**Kick-off memo: surge protector for 12 V signal loops**

Plant operators are losing analogue input cards to lightning surges on long field cables. They want a surge protector that clips on a DIN rail in the marshalling cabinet, one for each loop, between two field wires and two equipment wires. We plan 100,000 a year.

**It must fit**
- Rail: IEC 60715 TH35-7.5, earthed, flat on its mounting plate. It is 35 mm wide and 7.5 mm high, with 1 mm lips. The rail is also the unit's earth connection.
- Row pitch: 6.2 mm, with neighbours touching on both sides.
- Room: 85 mm across the rail, 65 mm above the mounting plate.
- Wires: 0.5 to 4 mm², solid or fine-stranded, without ferrules. Connections follow IEC 60947-7-1 (gauge A4, 3.6 × 3.1 mm; 60 N pull). Field wires arrive at one end, equipment wires at the other.
- The fitter carries one tool, a 0.6 × 3.5 mm screwdriver. He works from the front, with the loop dead.

**It must do**
- Carry a floating loop of 12 V DC, at most 15 V and 0.5 A, and add no more than 5 ohm to it.
- Take 2.5 kA (8/20 µs) on each wire.
- Let through no more than 35 V between the equipment wires, and 1,000 V to earth.
- Fail safe under a lasting overload, without fire.
- Work from −40 to 70 °C in a full row at full current.
- Keep fingers off live parts (IP20).
- Carry changeable labels for the loop, the voltage and each wire.

**Cost**
Factory cost should be no more than 4 dollars. Customers buy these by the hundred and compare them with the price of an input card.

Processes, materials and suppliers are open.

**Design reasoning**

## What 6.2 mm leaves

With 0.7 mm side walls, 4.8 mm remains inside. That width governs most parts. The loads are:

- **Surge:** 2.5 kA a wire, so 5 kA to earth when both wires are hit.
- **Wire pull:** 60 N at an upper terminal acts 34 mm above the rail's lips. The lips take the moment about 34 mm apart, so the rail catch sees about 60 N.
- **Clamp screw:** 0.5 N·m is normal for M3. I allow 0.8 N·m for a heavy hand.
- **Heat:** full current in every unit of a row, in air at 70 °C.

## Stopping the surge in two stages

| Option | Result |
|---|---|
| Gas tube alone | Takes the current, but may fire only near 900 V: far over 35 V between wires |
| Diode alone | Holds the voltage, but one that fits here cannot take 2.5 kA |
| Tube, series resistors, diode | Diode acts first, tube takes over: chosen |

A 1.8 ohm resistor in each line adds 3.6 ohm. If the tube fires at 900 V and the diode holds 29 V, the diode carries (900 − 29) / 3.6 = 242 A until then. The resistors lose 2 × 1.8 × 0.5² = 0.9 W.

One three-electrode tube serves both wires. Two separate tubes could fire at different moments and turn a surge to earth into one between the wires. Its bought-in clip shorts it at 140 °C, for lasting overloads.

## One piece or a plug and base

A plug-in module would be quicker to exchange. Nested in a base, it needs four 0.7 mm walls, which leaves 3.4 mm for a 5 mm tube. A plug on top of a base needs a second housing and five more contact pairs. The 4 dollar aim decides for one welded unit, exchanged whole.

## Four terminals and a board in one slice

Two clamps side by side would need 9.1 mm of width. Two in line at each end take 4 × 12.7 = 51 mm of the 85 mm, and the inner wires would run into the outer clamps. I therefore put the clamps in two tiers, with the upper one set back 11.2 mm along the wire. All screws are then reached from the front, the lower ones before the upper wires go in. They lean outward 15°, so the wires leave sloping down.

The board fills the space between the terminals, about 1,300 mm². Above the terminals, the same area spread over 70 mm would add some 19 mm and break the 65 mm limit. Standing across the width does not work either: two 2 mm tracks with a 1.5 mm gap need 5.5 mm.

The board therefore lies parallel to the side walls, with 3.0 mm above it for components. The tube lies in a window, and both walls thin to 0.4 mm around it.

## A clamp that keeps its force off the plastic

A push-in spring is quick, but fine strands without ferrules buckle against it, and it presses with only tens of newtons. An M3 screw gives 0.5 / (0.15 × 0.003) ≈ 1,100 N, or 1,800 N at 0.8 N·m, with a friction factor of 0.15.

The screw bears on a fixed current bar and draws a cage up, which squeezes the wire from below. The force closes through screw, cage, wire and bar. The cage opens 3.15 × 3.7 mm for the gauge and travels 3.7 mm, until its floor meets the bar. A skirt then shuts the throat below it.

Folded strip is the usual cheap cage. With 0.7 mm strip, a doubled roof holds only 2.8 threads. The floor would see (1.8 / 0.7)² = 6.6 times the stress of a 1.8 mm one. A solid cage has 5 threads, and its floor sees 1,800 × 3.85 / 4 / (5 × 1.8² / 6) ≈ 640 MPa. Steel at 34 HRC yields near 900 MPa.

## Holding the rail, and earthing to it

A separate metal foot adds a part and an operation. I mould the latch onto the housing, on two legs 0.6 mm thick at the ends and 0.5 mm at the waist, before draft. The catch overlaps a centred lip by 1.1 mm. Leg strain is about 3tδ/L² = 3 × 0.55 × 1.3 / 9.2² = 2.5% when clipping on, and 3.1% at the 1.6 mm stop.

The cover carries a thick keeper. Its lug reaches under a flange of the latch, takes the wire's pull and ends the travel.

Warm plastic creeps, so it must not supply the earth contact's force. A bronze spring grips the lip between its own jaw and two claws. The gap is 0.4 mm free, and a 1 mm lip opens it by 0.6 mm. I estimate 27 N, still to be tested.

## Making 100,000 a year

| Piece | Material | Process and what it asks |
|---|---|---|
| Housing | PA6 V0, heat-stabilised | Injection moulding, opening across the width; 0.5° draft |
| Cover | PA6 V0, heat-stabilised | Injection moulding; weld ridges 0.3 mm high, two pegs |
| Board | FR4, 1 mm | Etched both sides, routed; rounded corners |
| Earth contact | Phosphor bronze, 0.8 mm | Stamped, formed, tinned; inside radii of two thicknesses |
| Current bar, 4 | Phosphor bronze, 1.2 mm | Blanked flat, tinned |
| Clamp cage, 4 | 42CrMo4 | Metal injection moulding, tapped, hardened, zinc plated |
| Clamp screw, 4 | 23MnB4 | Cold headed, thread rolled, hardened, zinc plated |
| Voltage tag, top marker, 4 terminal markers | PA6 | Injection moulding; the two top pieces share one mould |

Gas tube, resistors and diode are bought; the resistors and diode are not drawn. PA6 V0 resists flame; whether the heat-stabilised grade has the stretch that the latch legs need is to be tested.

## Building it from the open side

1. Solder resistors and diode, then the bars, earth contact and gas tube.
2. Slip the cages over the bars and run in the screws.
3. Lay the housing on its side and lower the whole circuit in.
4. Weld the cover on and stake its pegs. This needs no fasteners.
5. Open the clamps, test, and snap in the markers.

## Check against the memo

| Target | Verdict |
|---|---|
| 6.2 mm pitch | Met: 6.2 mm nominal; welded width to be tested |
| 85 mm across the rail | Met: 76.0 mm, 77.6 mm with the latch open |
| 65 mm above the plate | Met: 56.9 mm with markers |
| Rail fit | Met by nominal size only: the 35.4 mm recess leaves 0.1 mm on a rail at the upper tolerance, 35.3 mm, where a 35.2 mm one would be 0.1 mm too narrow. A rail at the lower tolerance, 34.7 mm, can slide 0.7 mm from the catch and keep 1.3 − 0.7 = 0.6 mm under it; both rails are to be tested. Moulding tolerance and the shrinkage of PA6 at −40 °C are not in these sums and can use up the 0.1 mm, so the recess must be sized again with both |
| Gauge A4, 0.5 to 4 mm² | Met by nominal size: 3.15 × 3.7 mm, closing fully; under 0.1 mm to spare, so moulded parts are to be gauged |
| 60 N wire pull | To be tested |
| One screwdriver, from the front | Met if done in order: an upper wire crosses the lower screw's shaft, so the lower wires go in first; the latch's pocket is within reach once the field wires are out |
| 15 V, 0.5 A | To be tested |
| Up to 5 ohm | Met: 3.6 ohm, about 4.0 with 10% resistors |
| 2.5 kA, 35 V, 1,000 V | To be tested |
| Fail safe | To be tested where the tube fires and its clip shorts it. Missed where an overload is too weak to fire the tube: a diode for 15 V conducts lasting current from about 17 V, so 27 V drives (27 − 17) / 3.6 = 2.8 A, which puts 28 W into the resistors and 47 W into the diode. A thermal cut-off under 3.0 mm high must open the loop before either can burn, yet stay closed in a full row at 70 °C and survive the 242 A surge; to be tested |
| −40 to 70 °C, full row | To be tested |
| IP20 | Met by size: wire funnels 4.8 mm wide, which stop the 12 mm test finger |
| Changeable labels | Met for the wires, a lower wire's label once the upper wire is out; met for the top labels, each with a notch at its outer end that opens to the front, as neighbours would cover a gap in the side face. The notch leaves 1.0 mm beside the label, and the blade at 45° takes 0.6 / sin 45° = 0.85 mm |
| 4 dollars | Not costed; the single housing, moulded latch and welded cover serve it, but every piece and operation must be priced before release |

Weak spots:

- The foot reaches 6.8 mm behind the lips' front, past the 5.5 mm usual for this rail. Only 0.7 mm remains to the plate, and 0.3 mm with a rail only 7.1 mm high.
- Latch strain at the stop is over the 3% I aim for. The lug must end the travel at 1.5 mm instead of 1.6 mm: that gives 2.9% and still clears the 1.3 mm catch.
- In a full row I estimate copper at 115 °C and side walls at 112 °C. That is hard on PA6 over years, and the memo fixes the current: housing and cover are therefore of a heat-stabilised V0 grade, rated for lasting use at 120 °C, or higher if the full-row test shows more. Whether it stretches enough for the latch is to be tested. Common PVC wire is rated for only 70 °C, so the instructions must name the wire rating that the full-row test calls for.
- The 0.4 mm walls stand beside a tube that may reach 140 °C, so I specify that grade with a V0 rating at 0.4 mm.
- The shoulder over each screw bears only about 0.1 N·m of unscrewing past fully open, which a fitter's hand easily exceeds. The screw needs a metal stop against the cage, which isn't in the model yet.
- A solid cage lacks the spring of a folded one as wire settles. Its grip after heat cycles must be proven on fine-stranded wire.

The model below has no thermal cut-off yet. I would not release it before one is found and tested.

design.py (build123d, millimetres) builds the pieces and their assembly, and ends with product, the parts list, where each made piece names the folder of its shop programs. Its other words: bodies: what moves as one, the first standing still; joins: how the copies of a body hold; joints: a tree, each at 0 in the pose drawn; flexible: thin and springy; stops: copies that meet at the end of a range; couples: gears, screws, belts and cables; order: each copy with the way it comes from, and how far; show: about six seconds of the product at work; stands: false if it is held, hung or bolted down; mounted: what a wall, door or bench holds; set: formed after fitting; limbs: a latch, tab or flap that bends as part of its piece; yearly: how many are made in a year; spec: the ratings, loads, sizes and flows of such a product; tools: tool points with their payload.

FILE: design.py
"""Surge protector for one 12 V signal loop, for a 35 mm top-hat rail."""
from math import copysign, cos, degrees, radians, sin, tan

from build123d import *


# Housing, cover, board and earth contact lie on their side: X across the rail, Y up, Z through the width.
WIDTH, TOP, SIDE = 6.2, 55.6, 0.7
DRAFT, EDGE_R, PLAY, CLEAR = 0.5, 0.3, 0.1, 0.3
SEAM, MID, ROOM = WIDTH - SIDE, WIDTH / 2, WIDTH - 2 * SIDE

# Terminals. Each leans outward; u runs out along the wire and v up the screw, from the mouth of the screw shaft.
TERMINALS = [(-1, 1), (-1, 0), (1, 1), (1, 0)]  # end and tier of terminals 1 to 4
LEAN, LOWER_SHAFT, TIER_U, TIER_V = 15, (32.3, 35.2), -11.2, 17.1
END_OUT, END_DOWN = 5.7, 1.0
MOUTH_U, MOUTH_V, BROW_V = 8.5, (-16.8, -10.8), -9.9
SHAFT_D, SHOULDER_V, SHAFT_LUG = 3.8, -0.9, 1.0  # the shaft takes an ISO 2380 blade 0.6 x 3.5
SLIT_V, EYE_AT, EYE = (-9.2, -8.2), (4.4, -8.2), (2.4, 1.7)
BLOCK_U, BLOCK_V, GUIDE_U, GUIDE_H = -4.2, -19.2, 6.5, 0.8  # walls round a clamp, ramps in its funnel

# Clamp for 0.5 to 4 mm2 wire, IEC 60947-7-1, which takes gauge A4 (3.6 x 3.1): M3 screw, rising cage and current bar;
THREAD, PITCH, SHANK, RUN_OUT = 3.0, 0.5, 7.4, 0.8
HEAD_D, HEAD_H, HEAD_EDGE, HEAD_V, SLOT_W, SLOT_H = 4.5, 2.6, 0.2, SHOULDER_V - CLEAR, 0.8, 1.0
BAR_T, BAR_W, BAR_R, BAR_ROOT, TAIL_W = 1.2, 2.9, 0.6, -3.2, 4.4
# The corners of all solder pins bite into their plated holes, which sets the contacts before soldering
PIN_W, PIN_U, PIN_HOLE, PIN_RELIEF = 1.6, (-7.7, -13.2), 1.95, (1.5, 1.1)
CAGE_L, CAGE_W, CAGE_WALL, CAGE_FLOOR, CAGE_ROOF, CAGE_R, TRAVEL = 5.0, 4.55, 0.7, 1.8, 2.5, 0.2, 3.7
BAR_V = HEAD_V - HEAD_H - SHANK - BAR_T / 2
THROAT_V = (BAR_V - BAR_T / 2 - TRAVEL, BAR_V - BAR_T / 2)
WINDOW_H = TRAVEL + BAR_T + CLEAR
CAGE_V, CAGE_H = THROAT_V[0] - CAGE_FLOOR, CAGE_FLOOR + WINDOW_H + CAGE_ROOF
SKIRT_T, SKIRT_H = 0.7, TRAVEL - CAGE_FLOOR + CLEAR  # it shuts the throat under the risen cage
# A cage that the screw twists meets the pocket's end walls before it meets the cover
POCKET_U, POCKET_V = CAGE_L / 2 + PLAY, (CAGE_V - PLAY, CAGE_V + CAGE_H + TRAVEL + 2 * CLEAR)
SKIRT_U, SKIRT_V = CAGE_L / 2 - SKIRT_T - CLEAR, CAGE_V - SKIRT_H - CLEAR

# Foot for the top-hat rail IEC 60715 TH35-7.5; the floor is relieved over the hook, so that the foot can tilt on
RECESS, FLOOR, LIP_T, STOP_H, TILT_RELIEF = 35.4, 6.8, 1.0, 0.6, 0.4
SOLE_END, TOE_Y = (32.2, 2.3), 0.7  # as the foot tilts on, the sole clears the mounting plate and the latch's toes the lip
JAW_SLOT, HOOK_Y, CATCH_SLOT, CATCH_REACH = 1.1, 5.2, 1.3, 1.3
CATCH_X, CATCH_Y = CATCH_REACH - RECESS / 2, FLOOR - CATCH_SLOT
LEG_T, LEG_L, LEG_X, LEG_TOP, LEG_FOOT, LEG_LEAN = 0.6, 9.5, (-29.1, -34.4), 12.0, 3.0, 11
LEG_WAIST, LEG_R = 0.5, 0.5  # the waist spreads the bending along the leg
LEG_Y, LATCH_TOP, LATCH_TRAVEL = (LEG_TOP + LEG_FOOT) / 2, 6.1, CATCH_REACH + CLEAR
# The keeper is a thick tab of the cover, welded over a cell of the housing. Its edge leads the rail's lip in and stops it
# sideways; its lug reaches under a flange of the latch, to carry a wire's pull and end the travel
KEEPER_X, KEEPER_Y, KEEPER_Z, KEEPER_GAP = (-25.6, -RECESS / 2), (1.9, LEG_TOP + 1), 4.2, 0.2
FLANGE_X, FLANGE_Y, FLANGE_Z = (-25.9, -18.2), 3.8, 2.6
LUG_X, LUG_Y, LUG_TOE = FLANGE_X[1] - LATCH_TRAVEL, FLANGE_Y - KEEPER_GAP, 2.9
KEEPER = [(KEEPER_X[0], KEEPER_Y[0]), (-19.2, KEEPER_Y[0]), (KEEPER_X[1], 4.7), *[(x, KEEPER_Y[1]) for x in KEEPER_X[::-1]]]
LUG = [(KEEPER_X[0], KEEPER_Y[0]), (-21.0, KEEPER_Y[0]), (LUG_X, LUG_TOE), (LUG_X, LUG_Y), (KEEPER_X[0], LUG_Y)]
LUG_WAY = [(FLANGE_X[0], 0), (-20.7, 0), (FLANGE_X[1], 2.2), (FLANGE_X[1], FLANGE_Y), (FLANGE_X[0], FLANGE_Y)]

# Earth contact, drawn free: the rail's lip opens it by PINCH and is gripped with 27 N between its jaw and two claws.
# The housing backs the jaw from below, from behind and from inside its heel
EARTH_T, EARTH_W, EARTH_R, PINCH = 0.8, 4.6, 1.6, 0.6
LOOP_X, LOOP_Y, LEAF_SLOPE, CLAW_X, CLAW_W, CLAW_L = (9.4, 19.4), 13.4, 20, 16.3, 0.6, 1.7
JAW_Y = FLOOR - JAW_SLOT - EARTH_T / 2
CLAW_Y = FLOOR - JAW_SLOT + LIP_T - PINCH + EARTH_T / 2 * cos(radians(LEAF_SLOPE))
EARTH_PATH = [(14.2, 4.3), (15.4, JAW_Y), (LOOP_X[1], JAW_Y), (LOOP_X[1], LOOP_Y), (LOOP_X[0], LOOP_Y),
              (LOOP_X[0], CLAW_Y + (CLAW_X - LOOP_X[0]) * tan(radians(LEAF_SLOPE))), (CLAW_X, CLAW_Y)]
JAW_SEAT, HEEL_X = JAW_Y - EARTH_T / 2 - PLAY, LOOP_X[1] + EARTH_T / 2 + PLAY
HEEL_RIB, HEEL_RIB_H = (17.7, LOOP_X[1] - EARTH_T / 2 - PLAY, 7.5, 11.2), 1.5
POST_D, POST_CORE, POST_Y = 2.6, 1.2, 10.4
EARTH_PIN_W, EARTH_PITCH, EARTH_HOLE, TONGUE_X, TONGUE_RIM = 1.3, 2.8, 1.5, 15.3, 1.8
EARTH_PINS = [(TONGUE_X + k * EARTH_PITCH / 2, LOOP_Y) for k in (1, -1)]
NOTCH_X, NOTCH_Y = EARTH_PINS[1][0] - TONGUE_RIM - 2 * PLAY, LOOP_Y - TONGUE_RIM - 2 * PLAY

UNDERSIDE = [(-37.7, 16.4), (-37.7, LEG_TOP), (-26.5, LEG_TOP), (-26.5, 7.1), (-21.6, 7.1), (-20.7, FLOOR - STOP_H),
             (-RECESS / 2, FLOOR - STOP_H), (-RECESS / 2, FLOOR), (15.5, FLOOR), (RECESS / 2, FLOOR + TILT_RELIEF),
             (RECESS / 2, HOOK_Y), (16.4, HOOK_Y), (15.3, 3.1), (18.2, 0), SOLE_END]
LATCH = [(CATCH_X, CATCH_Y), (-21.6, CATCH_Y), (-22.2, LATCH_TOP), (-26.2, LATCH_TOP), (-27.6, LEG_FOOT),
         (-36.5, LEG_FOOT), (-36.8, 4.4), (-38.0, 4.4), (-38.0, 0), (-26.6, 0), (-25.4, 1.2), (-23.4, 1.2),
         (-23.2, TOE_Y), (-22.3, TOE_Y), (-21.8, 2.0), (-20.0, 2.0), (-19.8, TOE_Y), (-18.9, TOE_Y),
         (-17.0, 2.5), (CATCH_X, 4.6)]

# Cored pockets and windows in the closed side
POCKET_DEPTH = 4.5
TOP_POCKETS = [[(9.4, 52.4), (14.6, 52.4), (14.6, 53.9), (9.4, 53.9)],
               [(15.6, 53.3), (17.3, 52.2), (20.7, 52.2), (20.7, 53.2), (19.5, 53.5), (19.1, 54.9), (15.6, 54.9)]]
FOOT_POCKETS = [[(30.4, 5.7), (32.4, 5.7), (33.2, 8.5), (30.4, 8.5)],
                [(30.4, 2.8), (31.6, 3.0), (32.1, 4.6), (30.4, 4.6)],
                [(18.6, 0.9), (22.7, 1.6), (22.7, 2.9), (18.6, 2.2)],
                [(-34.7, 0.8), (-26.6, 0.8), (-26.6, 2.1), (-34.7, 2.1)]]
VENT_Y, VENT_H, VENTS = 14.3, 1.1, [(-14.8, -4.5), (-3.5, 7.3), (8.3, 14.8)]
WINDOWS = [[(13.9, 8.0), (16.9, 8.0), (15.1, 12.7), (13.9, 12.7)],
           [(4.4, 8.1), (7.9, 8.1), (7.9, 9.2), (4.4, 9.2)],
           [(-14, 9.2), (-9.1, 9.2), (-9.1, 12.7), (-10.1, 12.7), (-10.1, 10.3), (-13, 10.3), (-13, 12.7), (-14, 12.7)]]

# Room for the circuit with the earth contact's seat, the keeper's cell, and cores in thick places
INSIDE = [(-24, 51.3), (-24, 40), (-31, 35), (-36.7, 17), (-36.7, KEEPER_Y[1]), (-16.4, KEEPER_Y[1]), (-16.4, 7.8),
          (9, 7.8), (9, JAW_SEAT), (HEEL_X, JAW_SEAT), (HEEL_X, 11), (21.1, 11), (21.1, 3.7),
          (23.7, 3.7), (23.7, 1.9), (29.5, 2.9), (29.5, 9.4), (33.1, 9.4), (35.2, 17), (31, 35), (24, 40), (24, 51.3)]
KEEPER_CELL = [(-25.5, 8.1), (-18.6, 8.1), (-18.6, LEG_TOP), (-25.5, LEG_TOP)]
HOOK_CORE, LATCH_CORE, SCREW_CORE, CORE_D = (17.4, 3.1), (-37.1, -35.5, 0.9, 2.1), (3.9, -1.5), 1.2

# The cover is welded ultrasonically to the rim and round each clamp; two staked pegs locate it
PEG_D, BOSS_D, BOSS_X, BOSS_Y = 1.6, 3.8, 16.0, 38.4
STAKE_D, STAKE_H, STAKE_SUNK = 2.4, 0.7, 0.6
STAKED_PEGS = [(-BOSS_X, BOSS_Y), (BOSS_X, BOSS_Y)]
RIDGE_W, RIDGE_H = 0.5, 0.3
RIM_WELDS = [((-20, 51.7), (20, 51.7)), ((-17, 7.3), (8.5, 7.3)), ((-36.5, 12.5), (-26.5, 12.5)), ((-16.9, 8), (-16.9, 12.5)),
             ((20.5, 3.5), (20.5, 10.6)), ((24, 1.5), (29.5, 2.4)), ((33.7, 9.8), (35.0, 14.5))]
CLAMP_WELDS = [((-3.4, -18), (-3.4, -12.8)), ((-3.4, -10.6), (-3.4, -1.5)), ((3.1, -12), (3.1, -2.4)), ((3.1, -21), (3.1, -16.5)),
               ((-3.4, -18.6), (1.1, -18.6)), ((3.8, -18.6), (7.5, -18.6)), ((3.8, -10.2), (7.5, -10.2))]  # in u and v
KEEPER_WELDS = [((-25.3, y), (-17.9, y)) for y in (7.6, 12.5)] + [((-18.1, 8), (-18.1, 12))]

# Board, its seats and the gas tube
BOARD_T, BOARD_Z, BOARD_U, BOARD_V, BOARD_R = 1.0, 1.5, BLOCK_U - CLEAR, (-20, -7), 0.6
BOARD_TOP = BOARD_Z + BOARD_T
SEATS, SEAT_D = [(-20, 18.5), (20, 18.5), (-6, 47.5), (6, 47.5)], 1.6
TUBE_AT, TUBE_D, TUBE_L, TUBE_RING, TUBE_WINDOW = (-10, 31.5), 5.0, 7.5, 0.8, (6.9, 9.2)
TUBE_BED_D = 5.4
CLIP_T, CLIP_W = 0.9, 2.5
LEAD_D, LEAD_PITCH, LEAD_OUT, LEAD_DOWN, LEAD_R, LEAD_HOLE = 0.8, 3.8, 5.0, 2.2, 0.6, 1.0
LEADS = [(TUBE_AT[0] + LEAD_OUT, TUBE_AT[1] + k * LEAD_PITCH) for k in (1, 0, -1)]

# Markers: length, width, span over the snap legs, their length and their barb
TOP_TAG, END_TAG = (10.0, 6.0, 6.4, 3.0, 0.35), (5.4, 5.3, 2.0, 2.7, 0.25)
TAG_T, TAG_X, TAG_DOWN, PRY_GAP = 0.6, (TOP_TAG[0] + PLAY) / 2, 6.1, 0.6
TOP_PRY = (1.8, 1.0)  # length and depth of a top marker's notch, which takes the blade at 45 degrees
TAG_LEG_W, TAG_LEG_T, BARB_L, BARB_BACK = 4.0, 0.5, 0.35, 0.2


def terminal_point(end, tier, u=0.0, v=0.0):
    u, v, a = u + tier * TIER_U, v + tier * TIER_V, radians(LEAN)
    return end * (LOWER_SHAFT[0] + u * cos(a) + v * sin(a)), LOWER_SHAFT[1] - u * sin(a) + v * cos(a)


def terminal_plane(end, tier):
    """Z up the screw, Y out along the wire."""
    a = radians(LEAN)
    return Plane((*terminal_point(end, tier), MID), x_dir=(0, 0, end), z_dir=(end * sin(a), cos(a), 0))


def end_tag_place(end, tier):
    x, y = terminal_point(end, tier)
    return Location((x + end * (END_OUT - TAG_T), y - TAG_DOWN), -90 * end)


TAG_SEATS = [(Pos(k * TAG_X, TOP), TOP_TAG) for k in (1, -1)] + [(end_tag_place(*t), END_TAG) for t in TERMINALS]


def mirrored(points):
    return [(-x, y) for x, y in reversed(points)]


def patch(points, radius=0.0):
    """A face with these corners, which looks up."""
    clockwise = sum((b[0] - a[0]) * (b[1] + a[1]) for a, b in zip(points, points[1:] + points[:1])) > 0
    with BuildSketch() as face:
        Polygon(*(points[::-1] if clockwise else points), align=None)
        if radius:
            fillet(face.vertices(), radius)
    return face.sketch


def upright_box(x0, x1, y0, y1):
    return patch([(x0, y0), (x1, y0), (x1, y1), (x0, y1)])


def terminal_box(terminal, u0, u1, v0, v1):
    return patch([terminal_point(*terminal, u, v) for u, v in ((u0, v0), (u1, v0), (u1, v1), (u0, v1))])


def drafted(sketch, z, depth):
    """Prisms from the height z that narrow over their depth, as the mould needs."""
    start = Plane.XY.offset(z)
    prisms = [Solid.extrude(face.moved(start.location), (0, 0, depth)) for face in sketch.faces()]
    return [p.draft(p.faces().filter_by(Plane.XY, reverse=True), start, copysign(DRAFT, depth)) for p in prisms]


def weld_ridge(a, b, z):
    """An energy director under the height z, which melts into the seam."""
    start, way = Vector(*a, z), Vector(b) - Vector(a)
    with BuildPart() as ridge:
        with BuildSketch(Plane(start, x_dir=(0, 0, -1), z_dir=way)):
            add(patch([(0, -RIDGE_W / 2), (RIDGE_H, 0), (0, RIDGE_W / 2)]))
        extrude(amount=way.length)
    return ridge.part


def side_outline():
    steps = []
    for tier in (0, 1):
        x, y = terminal_point(1, tier)
        _, brow = terminal_point(1, tier, MOUTH_U, BROW_V)
        steps += [terminal_point(1, tier, MOUTH_U, -TIER_V), (x + END_OUT, brow),
                  (x + END_OUT, y - END_DOWN), (x + END_DOWN / tan(radians(LEAN)), y - END_DOWN)]
    steps.append((x - (TOP - y) / tan(radians(LEAN)), TOP))
    return patch(UNDERSIDE + steps[1:] + mirrored(steps), EDGE_R - PLAY / 2)


def wire_guide(terminal, side, v0, v1):
    """The ramp on the housing's (-1) or the cover's (1) side of a funnel, which leads strands past the cage's wall."""
    x, throat = side * terminal[0], POCKET_U + PLAY
    with BuildPart() as guide:
        with BuildSketch(terminal_plane(*terminal).offset(v0)):
            add(patch([(x * (ROOM / 2 + PLAY), throat), (x * (ROOM / 2 - GUIDE_H), throat), (x * (ROOM / 2 + PLAY), GUIDE_U)]))
        extrude(amount=v1 - v0)
    return guide.part


def tube_bed():
    """Both side walls are thinned round the gas tube."""
    with BuildPart() as bed:
        with Locations((*TUBE_AT, MID)):
            Cylinder(TUBE_BED_D / 2, TUBE_WINDOW[1], rotation=(90, 0, 0))
    return bed.part


def boss_webs(width):
    """The two bosses that locate the board, each tied to an upper clamp's wall."""
    with BuildSketch() as webs:
        with GridLocations(2 * BOSS_X + BOSS_D, 0, 2, 1), Locations((0, BOSS_Y)):
            SlotCenterToCenter(BOSS_D, width)
    return webs.sketch


def housing_outside():
    """The housing with its latch on two spring legs, before it is hollowed from the open side."""
    with BuildSketch() as outline:
        add(side_outline())
        for t in TERMINALS:
            with Locations(end_tag_place(*t)):
                Rectangle(END_TAG[0] + 2 * PLAY, 2 * TAG_T, align=(Align.CENTER, Align.MIN), mode=Mode.SUBTRACT)
            add(terminal_box(t, EYE_AT[0], MOUTH_U + 1, *SLIT_V), mode=Mode.SUBTRACT)
    flank = [(LEG_T / 2, -LEG_L / 2), (LEG_WAIST / 2, 0), (LEG_T / 2, LEG_L / 2)]
    with BuildSketch() as legs:
        for x in LEG_X:
            add(patch(flank + mirrored(flank)).moved(Location((x, LEG_Y), -LEG_LEAN)))
    with BuildSketch() as pockets:
        for corners in TOP_POCKETS + [mirrored(p) for p in TOP_POCKETS] + FOOT_POCKETS:
            add(patch(corners, EDGE_R))
    with BuildSketch() as eyes:
        for end, tier in TERMINALS:
            with Locations(terminal_point(end, tier, *EYE_AT)):
                SlotOverall(*EYE, rotation=90 - end * LEAN)
    latch = patch(LATCH, EDGE_R)
    with BuildSketch() as profile:
        add([outline.sketch, legs.sketch, latch])
        roots = [v for v in profile.vertices() if legs.sketch.distance_to(v) < PLAY and abs(v.Y - LEG_Y) > LEG_T]
        fillet(roots, LEG_R)
    with BuildPart() as body:
        add(drafted(profile.sketch, SEAM, -SEAM))
        add(drafted(latch, SEAM, SIDE - PLAY))
        add(drafted(pockets.sketch, 0, POCKET_DEPTH), mode=Mode.SUBTRACT)
        add(drafted(eyes.sketch, 0, SEAM), mode=Mode.SUBTRACT)
        # Holes for the cover's staked pegs
        with Locations(*[Plane(point, z_dir=(0, 0, -1)) for point in STAKED_PEGS]):
            CounterBoreHole(PEG_D / 2 + PLAY, (STAKE_D + PLAY) / 2, STAKE_SUNK + STAKE_H)
    return body.part


def housing_hollows():
    """Room for the circuit, cage pockets, head chambers, wire funnels and marker grooves."""
    with BuildSketch() as room:
        add(patch(INSIDE, EDGE_R))
        for t in TERMINALS:
            add(terminal_box(t, BLOCK_U, MOUTH_U + 2, BLOCK_V, 1), mode=Mode.SUBTRACT)
            add(terminal_box(t, SKIRT_U - SIDE, POCKET_U + 1, SKIRT_V - SIDE, CAGE_V), mode=Mode.SUBTRACT)
        add(boss_webs(BOSS_D), mode=Mode.SUBTRACT)
    with BuildSketch() as hollows:
        add([room.faces().sort_by(SortBy.AREA)[-1], patch(KEEPER_CELL, EDGE_R)])
        for t in TERMINALS:
            add(terminal_box(t, -POCKET_U, POCKET_U, *POCKET_V))
            add(terminal_box(t, SKIRT_U, POCKET_U, SKIRT_V, BAR_V))
            add(terminal_box(t, -ROOM / 2, ROOM / 2, BAR_V, SHOULDER_V))
            throat = [terminal_point(*t, POCKET_U - PLAY, v) for v in THROAT_V]
            mouth = [terminal_point(*t, MOUTH_U + 2 * PLAY, v) for v in MOUTH_V]
            add(patch(throat + mouth[::-1]))
        for place, (_, _, span, leg, barb) in TAG_SEATS:
            neck, crest = (span + PLAY) / 2, BARB_L - leg + PLAY
            half = [(neck, -leg - CLEAR / 2), (neck + barb, crest - CLEAR), (neck + barb, crest),
                    (neck, crest + BARB_BACK), (neck, PLAY)]
            add(patch(half + mirrored(half)).moved(place))
        # Notches for a blade behind the upper edge of each terminal marker
        with Locations(*[end_tag_place(*t) * Pos(-t[0] * END_TAG[0] / 2, 2 * PLAY) for t in TERMINALS]):
            RectangleRounded(2 * (PRY_GAP + PLAY), 2 * PRY_GAP, EDGE_R)
        # Notches under the outer ends of the top markers, open to the front
        with Locations(*[(k * (TAG_X + TOP_TAG[0] / 2 + PLAY), TOP) for k in (1, -1)]):
            RectangleRounded(TOP_PRY[0], 2 * TOP_PRY[1], EDGE_R)
        with Locations(HOOK_CORE, *[terminal_point(*t, *SCREW_CORE) for t in TERMINALS]):
            Circle(CORE_D / 2)
    return hollows.sketch


def make_housing():
    hollows = housing_hollows()
    with BuildSketch() as bar_slots:
        for t in TERMINALS:
            add(terminal_box(t, BLOCK_U - 1, 0, THROAT_V[1] - PLAY / 2, THROAT_V[1] + BAR_T + CLEAR))
    with BuildPart() as housing:
        add(housing_outside())
        add(drafted(hollows, SEAM, -ROOM), mode=Mode.SUBTRACT)
        add(drafted(bar_slots.sketch, SEAM, -(ROOM + BAR_W) / 2 - CLEAR), mode=Mode.SUBTRACT)
        add(drafted(upright_box(*LATCH_CORE), WIDTH, -ROOM), mode=Mode.SUBTRACT)
        for t in TERMINALS:
            add(wire_guide(t, -1, *MOUTH_V))
        # Rebates for the cover's keeper, in the floor and in the latch
        for z, rebate in ((KEEPER_Z, upright_box(FLANGE_X[0], KEEPER_X[1] + KEEPER_GAP, 0, KEEPER_Y[1] + KEEPER_GAP)),
                          (KEEPER_Z - KEEPER_GAP, upright_box(FLANGE_X[0], 0, 0, LATCH_TOP + PLAY / 2)),
                          (FLANGE_Z, patch(LUG_WAY))):
            with BuildSketch(Plane.XY.offset(z)):
                add(rebate)
            extrude(amount=WIDTH, mode=Mode.SUBTRACT)
        # Screw shafts, narrower than the heads and open toward the cover
        for end, tier in TERMINALS:
            with BuildSketch(terminal_plane(end, tier)):
                with Locations((end * MID / 2, 0)):
                    SlotCenterToCenter(MID, SHAFT_D)
            extrude(amount=HEAD_H / 2, both=True, mode=Mode.SUBTRACT)
        # Windows and vents
        with BuildSketch():
            for corners in WINDOWS:
                add(patch(corners, EDGE_R))
            for x0, x1 in VENTS:
                with Locations(((x0 + x1) / 2, VENT_Y)):
                    RectangleRounded(x1 - x0, VENT_H, EDGE_R)
        extrude(amount=SIDE, mode=Mode.SUBTRACT)
        # Board seats, and the rib and the post inside the earth contact
        with BuildSketch(Plane.XY.offset(SIDE)):
            with Locations(*SEATS):
                Circle(SEAT_D / 2)
        extrude(amount=BOARD_Z - SIDE)
        add(drafted(upright_box(*HEEL_RIB), SIDE, HEEL_RIB_H))
        with BuildSketch(mode=Mode.PRIVATE) as post:
            with Locations((LOOP_X[0] + (EARTH_T + POST_D) / 2 + PLAY, POST_Y)):
                Circle(POST_D / 2)
                Circle(POST_CORE / 2, mode=Mode.SUBTRACT)
        add(drafted(post.sketch, SIDE, ROOM))
        # Lead-ins for the cover's pegs
        with Locations(*[(*point, SEAM) for point in STAKED_PEGS]):
            CounterSinkHole(PEG_D / 2, PEG_D / 2 + PLAY + CLEAR, SIDE)
        add(tube_bed(), mode=Mode.SUBTRACT)
    return housing.part


def cover_outline():
    return side_outline() + patch(KEEPER)


def make_cover(staked=True):
    """As moulded (staked=False), the two pegs are longer by the volume of their heads."""
    seam, neck = Plane.XY.offset(SEAM), STAKE_SUNK + STAKE_H
    head_d = STAKE_D if staked else PEG_D
    with BuildPart() as cover:
        with BuildSketch(seam):
            add(cover_outline())
        extrude(amount=SIDE)
        # Keeper of the latch, and its lug
        with BuildSketch(seam):
            add(patch(KEEPER))
        extrude(amount=KEEPER_Z - SEAM)
        with BuildSketch(seam):
            add(patch(LUG))
        extrude(amount=FLANGE_Z + KEEPER_GAP - SEAM)
        for start, d, length in ((SEAM, PEG_D, SEAM - neck), (neck, head_d, STAKE_H * (STAKE_D / head_d) ** 2)):
            with BuildSketch(Plane.XY.offset(start)):
                with Locations(*STAKED_PEGS):
                    Circle(d / 2)
            extrude(amount=-length)
        # Posts that hold the board on its seats
        with BuildSketch(seam):
            with Locations(*SEATS):
                Circle(SEAT_D / 2)
        extrude(amount=BOARD_TOP + PLAY / 2 - SEAM, taper=2 * DRAFT)
        # Lugs that close the screw shafts
        for end, tier in TERMINALS:
            with BuildSketch(terminal_plane(end, tier)):
                with Locations((end * (ROOM - SHAFT_LUG) / 2, 0)):
                    Rectangle(SHAFT_LUG, SHAFT_D - CLEAR)
                Circle(SHAFT_D / 2, mode=Mode.SUBTRACT)
            extrude(amount=SHOULDER_V)
        for t in TERMINALS:
            add(wire_guide(t, 1, THROAT_V[0] + CLEAR / 2, THROAT_V[1] - CLEAR / 2))
        add(tube_bed(), mode=Mode.SUBTRACT)
        # The weld ridges are drawn as moulded, inside the walls that they melt against
        clamp_welds = [[terminal_point(*t, *end) for end in ends] for t in TERMINALS for ends in CLAMP_WELDS]
        add([weld_ridge(*ends, SEAM) for ends in RIM_WELDS + clamp_welds])
        add([weld_ridge(*ends, KEEPER_Z) for ends in KEEPER_WELDS])
    return cover.part


def make_marker(length, width, span, leg, barb):
    """The barbs slope both ways, so that the marker can be pried off and fitted again."""
    x, crest = span / 2, BARB_L - leg
    hook = [(x - TAG_LEG_T, 0), (x - TAG_LEG_T, -leg), (x, -leg), (x + barb, crest), (x + barb, crest + PLAY),
            (x, crest + PLAY + BARB_BACK), (x, 0)]
    with BuildPart() as marker:
        with BuildSketch() as plate:
            Rectangle(length, TAG_T, align=(Align.CENTER, Align.MIN))
            fillet(plate.vertices().group_by(Axis.Y)[-1], EDGE_R)
        extrude(amount=width / 2, both=True)
        with BuildSketch():
            add([patch(hook), patch(mirrored(hook))])
        extrude(amount=TAG_LEG_W / 2, both=True)
    return marker.part


def make_clamp_screw():
    with BuildPart() as screw:
        Cylinder(HEAD_D / 2, HEAD_H, align=(Align.CENTER, Align.CENTER, Align.MIN))
        Cylinder(THREAD / 2, SHANK, align=(Align.CENTER, Align.CENTER, Align.MAX))
        chamfer(screw.edges().group_by(Axis.Z)[0], EDGE_R)
        chamfer(screw.edges().group_by(Axis.Z)[-1], HEAD_EDGE)
        with Locations((0, 0, HEAD_H)):
            Box(HEAD_D, SLOT_W, 2 * SLOT_H, mode=Mode.SUBTRACT)
    return screw.part


def cage_blank():
    """A closed frame with a skirt under its front: Y up the screw, Z in along the wire."""
    # One solid piece: strip folded to this width has under three threads and too weak a floor
    with BuildSketch() as ring:
        RectangleRounded(CAGE_W, CAGE_H, EDGE_R, align=(Align.CENTER, Align.MIN))
        with Locations((0, CAGE_FLOOR + WINDOW_H / 2)):
            RectangleRounded(CAGE_W - 2 * CAGE_WALL, WINDOW_H, CAGE_R, mode=Mode.SUBTRACT)
    with BuildPart() as frame:
        with BuildSketch(Plane.XY.offset(-CAGE_L / 2)):
            add(ring.sketch)
            with Locations((0, -SKIRT_H)):
                RectangleRounded(CAGE_W, SKIRT_H + CAGE_FLOOR / 2, EDGE_R, align=(Align.CENTER, Align.MIN))
        extrude(amount=SKIRT_T)
        add(drafted(ring.sketch, SKIRT_T - CAGE_L / 2, CAGE_L - SKIRT_T))
        # Lead-ins for the pocket
        ends = frame.faces().filter_by(Plane.XY).sort_by(Axis.Z)
        chamfer(ends[0].outer_wire().edges() + ends[-1].outer_wire().edges(), CAGE_R)
    return frame.part


def make_clamp_cage():
    with BuildPart() as cage:
        add(cage_blank())
        with Locations(Plane((0, CAGE_H, 0), z_dir=(0, 1, 0))):
            Hole(THREAD / 2, CAGE_ROOF + BAR_T)
    return cage.part


def bar_corners():
    """A tongue inside the cage, and a tail that stands on the board with two solder pins, relieved at their roots."""
    tongue, seat, tip, back, pin = BAR_W / 2, BOARD_TOP - MID, -TAIL_W / 2, TAIL_W / 2, PIN_W / 2
    flank = [(seat, pin + PIN_RELIEF[0]), (seat + PIN_RELIEF[1], pin), (tip, pin)]
    near, far = PIN_U
    return [(tongue, POCKET_U - CLEAR), (-tongue, POCKET_U - CLEAR), (-tongue, BAR_ROOT), (seat, BLOCK_U),
            *[(x, near + u) for x, u in flank], *[(x, near - u) for x, u in flank[::-1]], *[(x, far + u) for x, u in flank],
            (tip, far - pin), (back, far - pin), (back, BLOCK_U), (tongue, BAR_ROOT)]


def make_current_bar():
    with BuildPart() as bar:
        with BuildSketch():
            add(patch(bar_corners(), BAR_R))
        extrude(amount=BAR_T / 2, both=True)
    return bar.part


def make_earth_contact():
    with BuildPart() as contact:
        with BuildLine():
            line = FilletPolyline(*[(x, y, MID) for x, y in EARTH_PATH], radius=EARTH_R + EARTH_T / 2)
        with BuildSketch(Plane(line @ 0, x_dir=(0, 0, 1), z_dir=line % 0)):
            Rectangle(EARTH_W, EARTH_T)
        sweep()
        # Notch for the board's tongue, in which the two solder pins stand
        with BuildSketch():
            add(upright_box(NOTCH_X, HEEL_X, NOTCH_Y, LOOP_Y + EARTH_T))
            with Locations(*EARTH_PINS):
                Rectangle(EARTH_PIN_W, 2 * EARTH_T, mode=Mode.SUBTRACT)
        extrude(amount=BOARD_TOP, mode=Mode.SUBTRACT)
        fillet(contact.edges().sort_by_distance((NOTCH_X, LOOP_Y, BOARD_TOP))[0], EDGE_R)
        # A vee in the leaf's end leaves two claws, whose sheared edges cut through the rail's passivation
        with BuildSketch(Plane(line @ 1, x_dir=line % 1, z_dir=(line % 1).cross(Vector(0, 0, 1)))):
            add(patch([(-CLAW_L, 0), (0, CLAW_W - EARTH_W / 2), (PLAY, 0), (0, EARTH_W / 2 - CLAW_W)]))
            fillet(vertices().sort_by(Axis.X)[0], CLAW_W)
        extrude(amount=EARTH_T / 2 + PLAY, both=True, mode=Mode.SUBTRACT)
    return contact.part


def board_outline():
    half = [terminal_point(1, tier, BOARD_U, v) for tier in (0, 1) for v in BOARD_V]
    with BuildSketch() as outline:
        add(patch(half + mirrored(half)))
        with Locations((TONGUE_X, LOOP_Y - TONGUE_RIM)):
            Rectangle(EARTH_PITCH + 2 * TONGUE_RIM, 4 * TONGUE_RIM, align=(Align.CENTER, Align.MIN))
        add(boss_webs(BOSS_D + 2 * CLEAR), mode=Mode.SUBTRACT)
        with Locations((TUBE_AT[0] - CLIP_T / 2, TUBE_AT[1])):
            Rectangle(*TUBE_WINDOW, mode=Mode.SUBTRACT)
        fillet(outline.vertices(), BOARD_R)
    return outline.sketch


def make_board():
    with BuildPart() as board:
        with BuildSketch():
            add(board_outline())
            with Locations(*[terminal_point(*t, u, BAR_V) for t in TERMINALS for u in PIN_U]):
                Circle(PIN_HOLE / 2, mode=Mode.SUBTRACT)
            with Locations(*EARTH_PINS):
                Circle(EARTH_HOLE / 2, mode=Mode.SUBTRACT)
            with Locations(*LEADS):
                Circle(LEAD_HOLE / 2, mode=Mode.SUBTRACT)
        extrude(amount=BOARD_T)
    return board.part


def make_gas_tube():
    # Body, electrodes, leads and the open shorting clip are one solid
    weld, z = TUBE_D / 4, BOARD_TOP + LEAD_D / 2 - MID  # the leads lie on the board, which centres the tube between the walls
    with BuildPart() as tube:
        Cylinder(TUBE_D / 2 - PLAY, TUBE_L, rotation=(90, 0, 0))
        with GridLocations(0, (TUBE_L - TUBE_RING) / 2, 1, 3):
            Cylinder(TUBE_D / 2, TUBE_RING, rotation=(90, 0, 0))
        with Locations((-TUBE_D / 2, 0)):
            Box(2 * CLIP_T, TUBE_L, CLIP_W)
        for y in (-LEAD_PITCH, 0, LEAD_PITCH):
            with BuildLine():
                FilletPolyline((weld, y, z), (LEAD_OUT, y, z), (LEAD_OUT, y, -LEAD_DOWN), radius=LEAD_R)
            with BuildSketch(Plane.YZ.offset(weld)):
                with Locations((y, z)):
                    Circle(LEAD_D / 2)
            sweep()
    return tube.part


UPRIGHT = Plane.YZ.location
CLAMPS = [UPRIGHT * terminal_plane(*t).location for t in TERMINALS]

if __name__ == "__main__":
    screw, cage, bar = make_clamp_screw(), make_clamp_cage(), make_current_bar()
    top_marker, end_marker = make_marker(*TOP_TAG), make_marker(*END_TAG)
    assembly = Compound(children=[
        UPRIGHT * make_housing(),  # Housing-1
        UPRIGHT * make_cover(),  # Cover-1
        UPRIGHT * Pos(0, 0, BOARD_Z) * make_board(),  # Board-1
        UPRIGHT * Pos(*TUBE_AT, MID) * make_gas_tube(),  # Gas tube-1
        UPRIGHT * make_earth_contact(),  # Earth contact-1
        *[c * Pos(0, 0, BAR_V) * Rot(0, 90 - 90 * end, 0) * bar for c, (end, _) in zip(CLAMPS, TERMINALS)],  # Current bar
        *[c * Pos(0, 0, CAGE_V) * Rot(90, 0, 0) * cage for c in CLAMPS],  # Clamp cage
        *[c * Pos(0, 0, HEAD_V - HEAD_H) * Rot(0, 0, 90) * screw for c in CLAMPS],  # Clamp screw
        UPRIGHT * Pos(TAG_X, TOP, MID) * top_marker,  # Voltage tag-1
        UPRIGHT * Pos(-TAG_X, TOP, MID) * top_marker,  # Top marker-1
        *[UPRIGHT * end_tag_place(*t) * Pos(0, 0, SEAM / 2) * end_marker for t in TERMINALS],  # Terminal marker
    ])

NUMBERS = range(1, len(TERMINALS) + 1)
UP = {n: list(Plane(c).z_dir) for n, c in zip(NUMBERS, CLAMPS)}
OUT = {n: list(Plane(c).y_dir) for n, c in zip(NUMBERS, CLAMPS)}
AT = {n: list((c * Pos(0, 0, HEAD_V - HEAD_H / 2)).position) for n, c in zip(NUMBERS, CLAMPS)}
TIGHT = -360 * TRAVEL / PITCH
LATCH_CENTRE = [MID, sum(LEG_X) / 2 + (TOP - LEG_Y) * tan(radians(LEG_LEAN)), TOP]
LATCH_SWING = degrees(LATCH_TRAVEL / (TOP - LUG_TOE))
LENGTH = 2 * (LOWER_SHAFT[0] + END_OUT)
VOLTS, AMPS, SERIES_OHMS = 12, 0.5, 1.8
FROM_OPEN_SIDE = {"from": [1, 0, 0], "travel": 10}

product = {
    "name": "DIN rail signal surge protector",
    "yearly": 100000,
    "pieces": {
        "Housing": {"folder": "housing", "material": "PA6 V0 heat-stabilised", "finish": "#505052 plastic"},
        "Cover": {"folder": "cover", "material": "PA6 V0 heat-stabilised", "finish": "#505052 plastic", "set": True},
        "Board": {"folder": "board", "material": "FR4"},
        # The clip shorts an overloaded tube 80 K below the melting point of the walls beside it
        "Gas tube": {"bought": "three-electrode gas discharge tube 90 V 10 kA, 5 x 7.5, with thermal shorting clip 140 C",
                     "material": "ceramic", "finish": "ceramic", "grams": 0.9},
        "Earth contact": {"folder": "earth_contact", "material": "phosphor bronze", "finish": "tin", "flexible": True},
        "Current bar": {"folder": "current_bar", "material": "phosphor bronze", "finish": "tin"},
        "Clamp cage": {"folder": "clamp_cage", "material": "alloy steel 42CrMo4", "finish": "zinc steel", "threads": [
            {"male": False, "d": THREAD, "pitch": PITCH, "from": [0, CAGE_H, 0], "to": [0, CAGE_H - CAGE_ROOF, 0]}]},
        "Clamp screw": {"folder": "clamp_screw", "material": "bolt steel 23MnB4", "finish": "zinc steel", "threads": [
            {"male": True, "d": THREAD, "pitch": PITCH, "from": [0, 0, -SHANK], "to": [0, 0, -RUN_OUT]}]},
        "Voltage tag": {"folder": "top_marker", "material": "PA6", "finish": "#6cc5a0 plastic"},
        "Top marker": {"folder": "top_marker", "material": "PA6", "finish": "white plastic"},
        "Terminal marker": {"folder": "terminal_marker", "material": "PA6", "finish": "white plastic"},
    },
    "bodies": {"frame": ["Housing-1"],
               **{f"screw {n}": [f"Clamp screw-{n}"] for n in NUMBERS},
               **{f"cage {n}": [f"Clamp cage-{n}"] for n in NUMBERS}},
    "joins": [["Cover-1", "Housing-1", "weld"], ["Cover-1", "Housing-1", "stake"],
              ["Gas tube-1", "Board-1", "solder"], ["Earth contact-1", "Board-1", "solder"],
              *[[f"Current bar-{n}", "Board-1", "solder"] for n in NUMBERS],
              ["Voltage tag-1", "Housing-1", "snap"], ["Top marker-1", "Housing-1", "snap"],
              *[[f"Terminal marker-{n}", "Housing-1", "snap"] for n in NUMBERS]],
    # Each screw also floats 0.3 between its bar and the housing's shoulder
    "joints": [*[{"name": f"screw {n}", "type": "hinge", "on": "frame", "moves": f"screw {n}",
                  "at": AT[n], "axis": UP[n], "range": [TIGHT, 0]} for n in NUMBERS],
               *[{"name": f"cage {n}", "type": "slide", "on": "frame", "moves": f"cage {n}",
                  "at": AT[n], "axis": UP[n], "range": [0, TRAVEL]} for n in NUMBERS]],
    "couples": [{"follows": f"cage {n}", "drive": f"screw {n}", "ratio": -PITCH / 360,
                 "between": [f"Clamp cage-{n}", f"Clamp screw-{n}"]} for n in NUMBERS],
    "stops": [*[{"joint": f"cage {n}", "at": at, "between": [f"Clamp cage-{n}", other]}
                for n in NUMBERS for at, other in ((0, "Housing-1"), (TRAVEL, f"Current bar-{n}"))],
              {"joint": "latch", "at": LATCH_SWING, "between": ["latch", "Cover-1"]}],
    "limbs": [{"name": "latch", "of": "Housing-1",
               "box": [[-LENGTH / 2 - 1, -1, -1], [CATCH_X + 1, LATCH_TOP + PLAY / 2, WIDTH + 1]],
               "at": LATCH_CENTRE, "axis": [-1, 0, 0], "range": [0, LATCH_SWING]}],
    "order": [
        {"group": "circuit", "steps": [
            {"put": ["Board-1"]},
            {"put": [f"Current bar-{n}" for n in NUMBERS], **FROM_OPEN_SIDE},
            {"put": ["Earth contact-1"], **FROM_OPEN_SIDE},
            {"put": ["Gas tube-1"], **FROM_OPEN_SIDE},
            *[{"put": [f"Clamp cage-{n}"], "from": OUT[n], "travel": 8} for n in NUMBERS],
            *[{"put": [f"Clamp screw-{n}"], "from": UP[n], "travel": 5} for n in NUMBERS]]},
        {"put": ["Housing-1"]},
        {"put": ["@circuit"], **FROM_OPEN_SIDE},
        {"put": ["Cover-1"], **FROM_OPEN_SIDE},
        {"put": ["Voltage tag-1"], "from": [0, 0, 1], "travel": 6},
        {"put": ["Top marker-1"], "from": [0, 0, 1], "travel": 6},
        *[{"put": [f"Terminal marker-{n}"], "from": [0, end, 0], "travel": 6} for n, (end, _) in zip(NUMBERS, TERMINALS)]],
    "show": [{"move": {"latch": LATCH_SWING}, "seconds": 0.8}, {"move": {"latch": 0}, "seconds": 0.4},
             {"move": {"screw 1": TIGHT, "screw 2": TIGHT}, "seconds": 2.5},
             {"move": {"screw 3": TIGHT, "screw 4": TIGHT}, "seconds": 2.5}],
    "stands": False,
    "mounted": ["Housing-1"],  # on the rail, which the earth contact also grips
    "spec": {"mates": [["Housing-1", "DIN foot"]],
             "swap": {"pull": [0, 0, 1], "grip": "Housing-1", "release": "latch", "live": False, "tools": True},
             "loads": [{"joint": "screw 1", "newton_metres": 0.8}, {"on": "Clamp cage-3", "newtons": 60, "way": OUT[3]}],
             "work": [{"drive": "screw 1", "by": "hand", "out": "cage 1", "travel": TRAVEL, "newtons": 1100}],  # at 0.5 Nm
             "size": [WIDTH, LENGTH, TOP + TAG_T], "ip": 20, "ambient": 70, "celsius": [-40, 70],
             "grams": 27,
             "volts": VOLTS, "amps": AMPS, "hz": 0, "ka": 2.5, "watts_lost": 2 * SERIES_OHMS * AMPS ** 2},
}
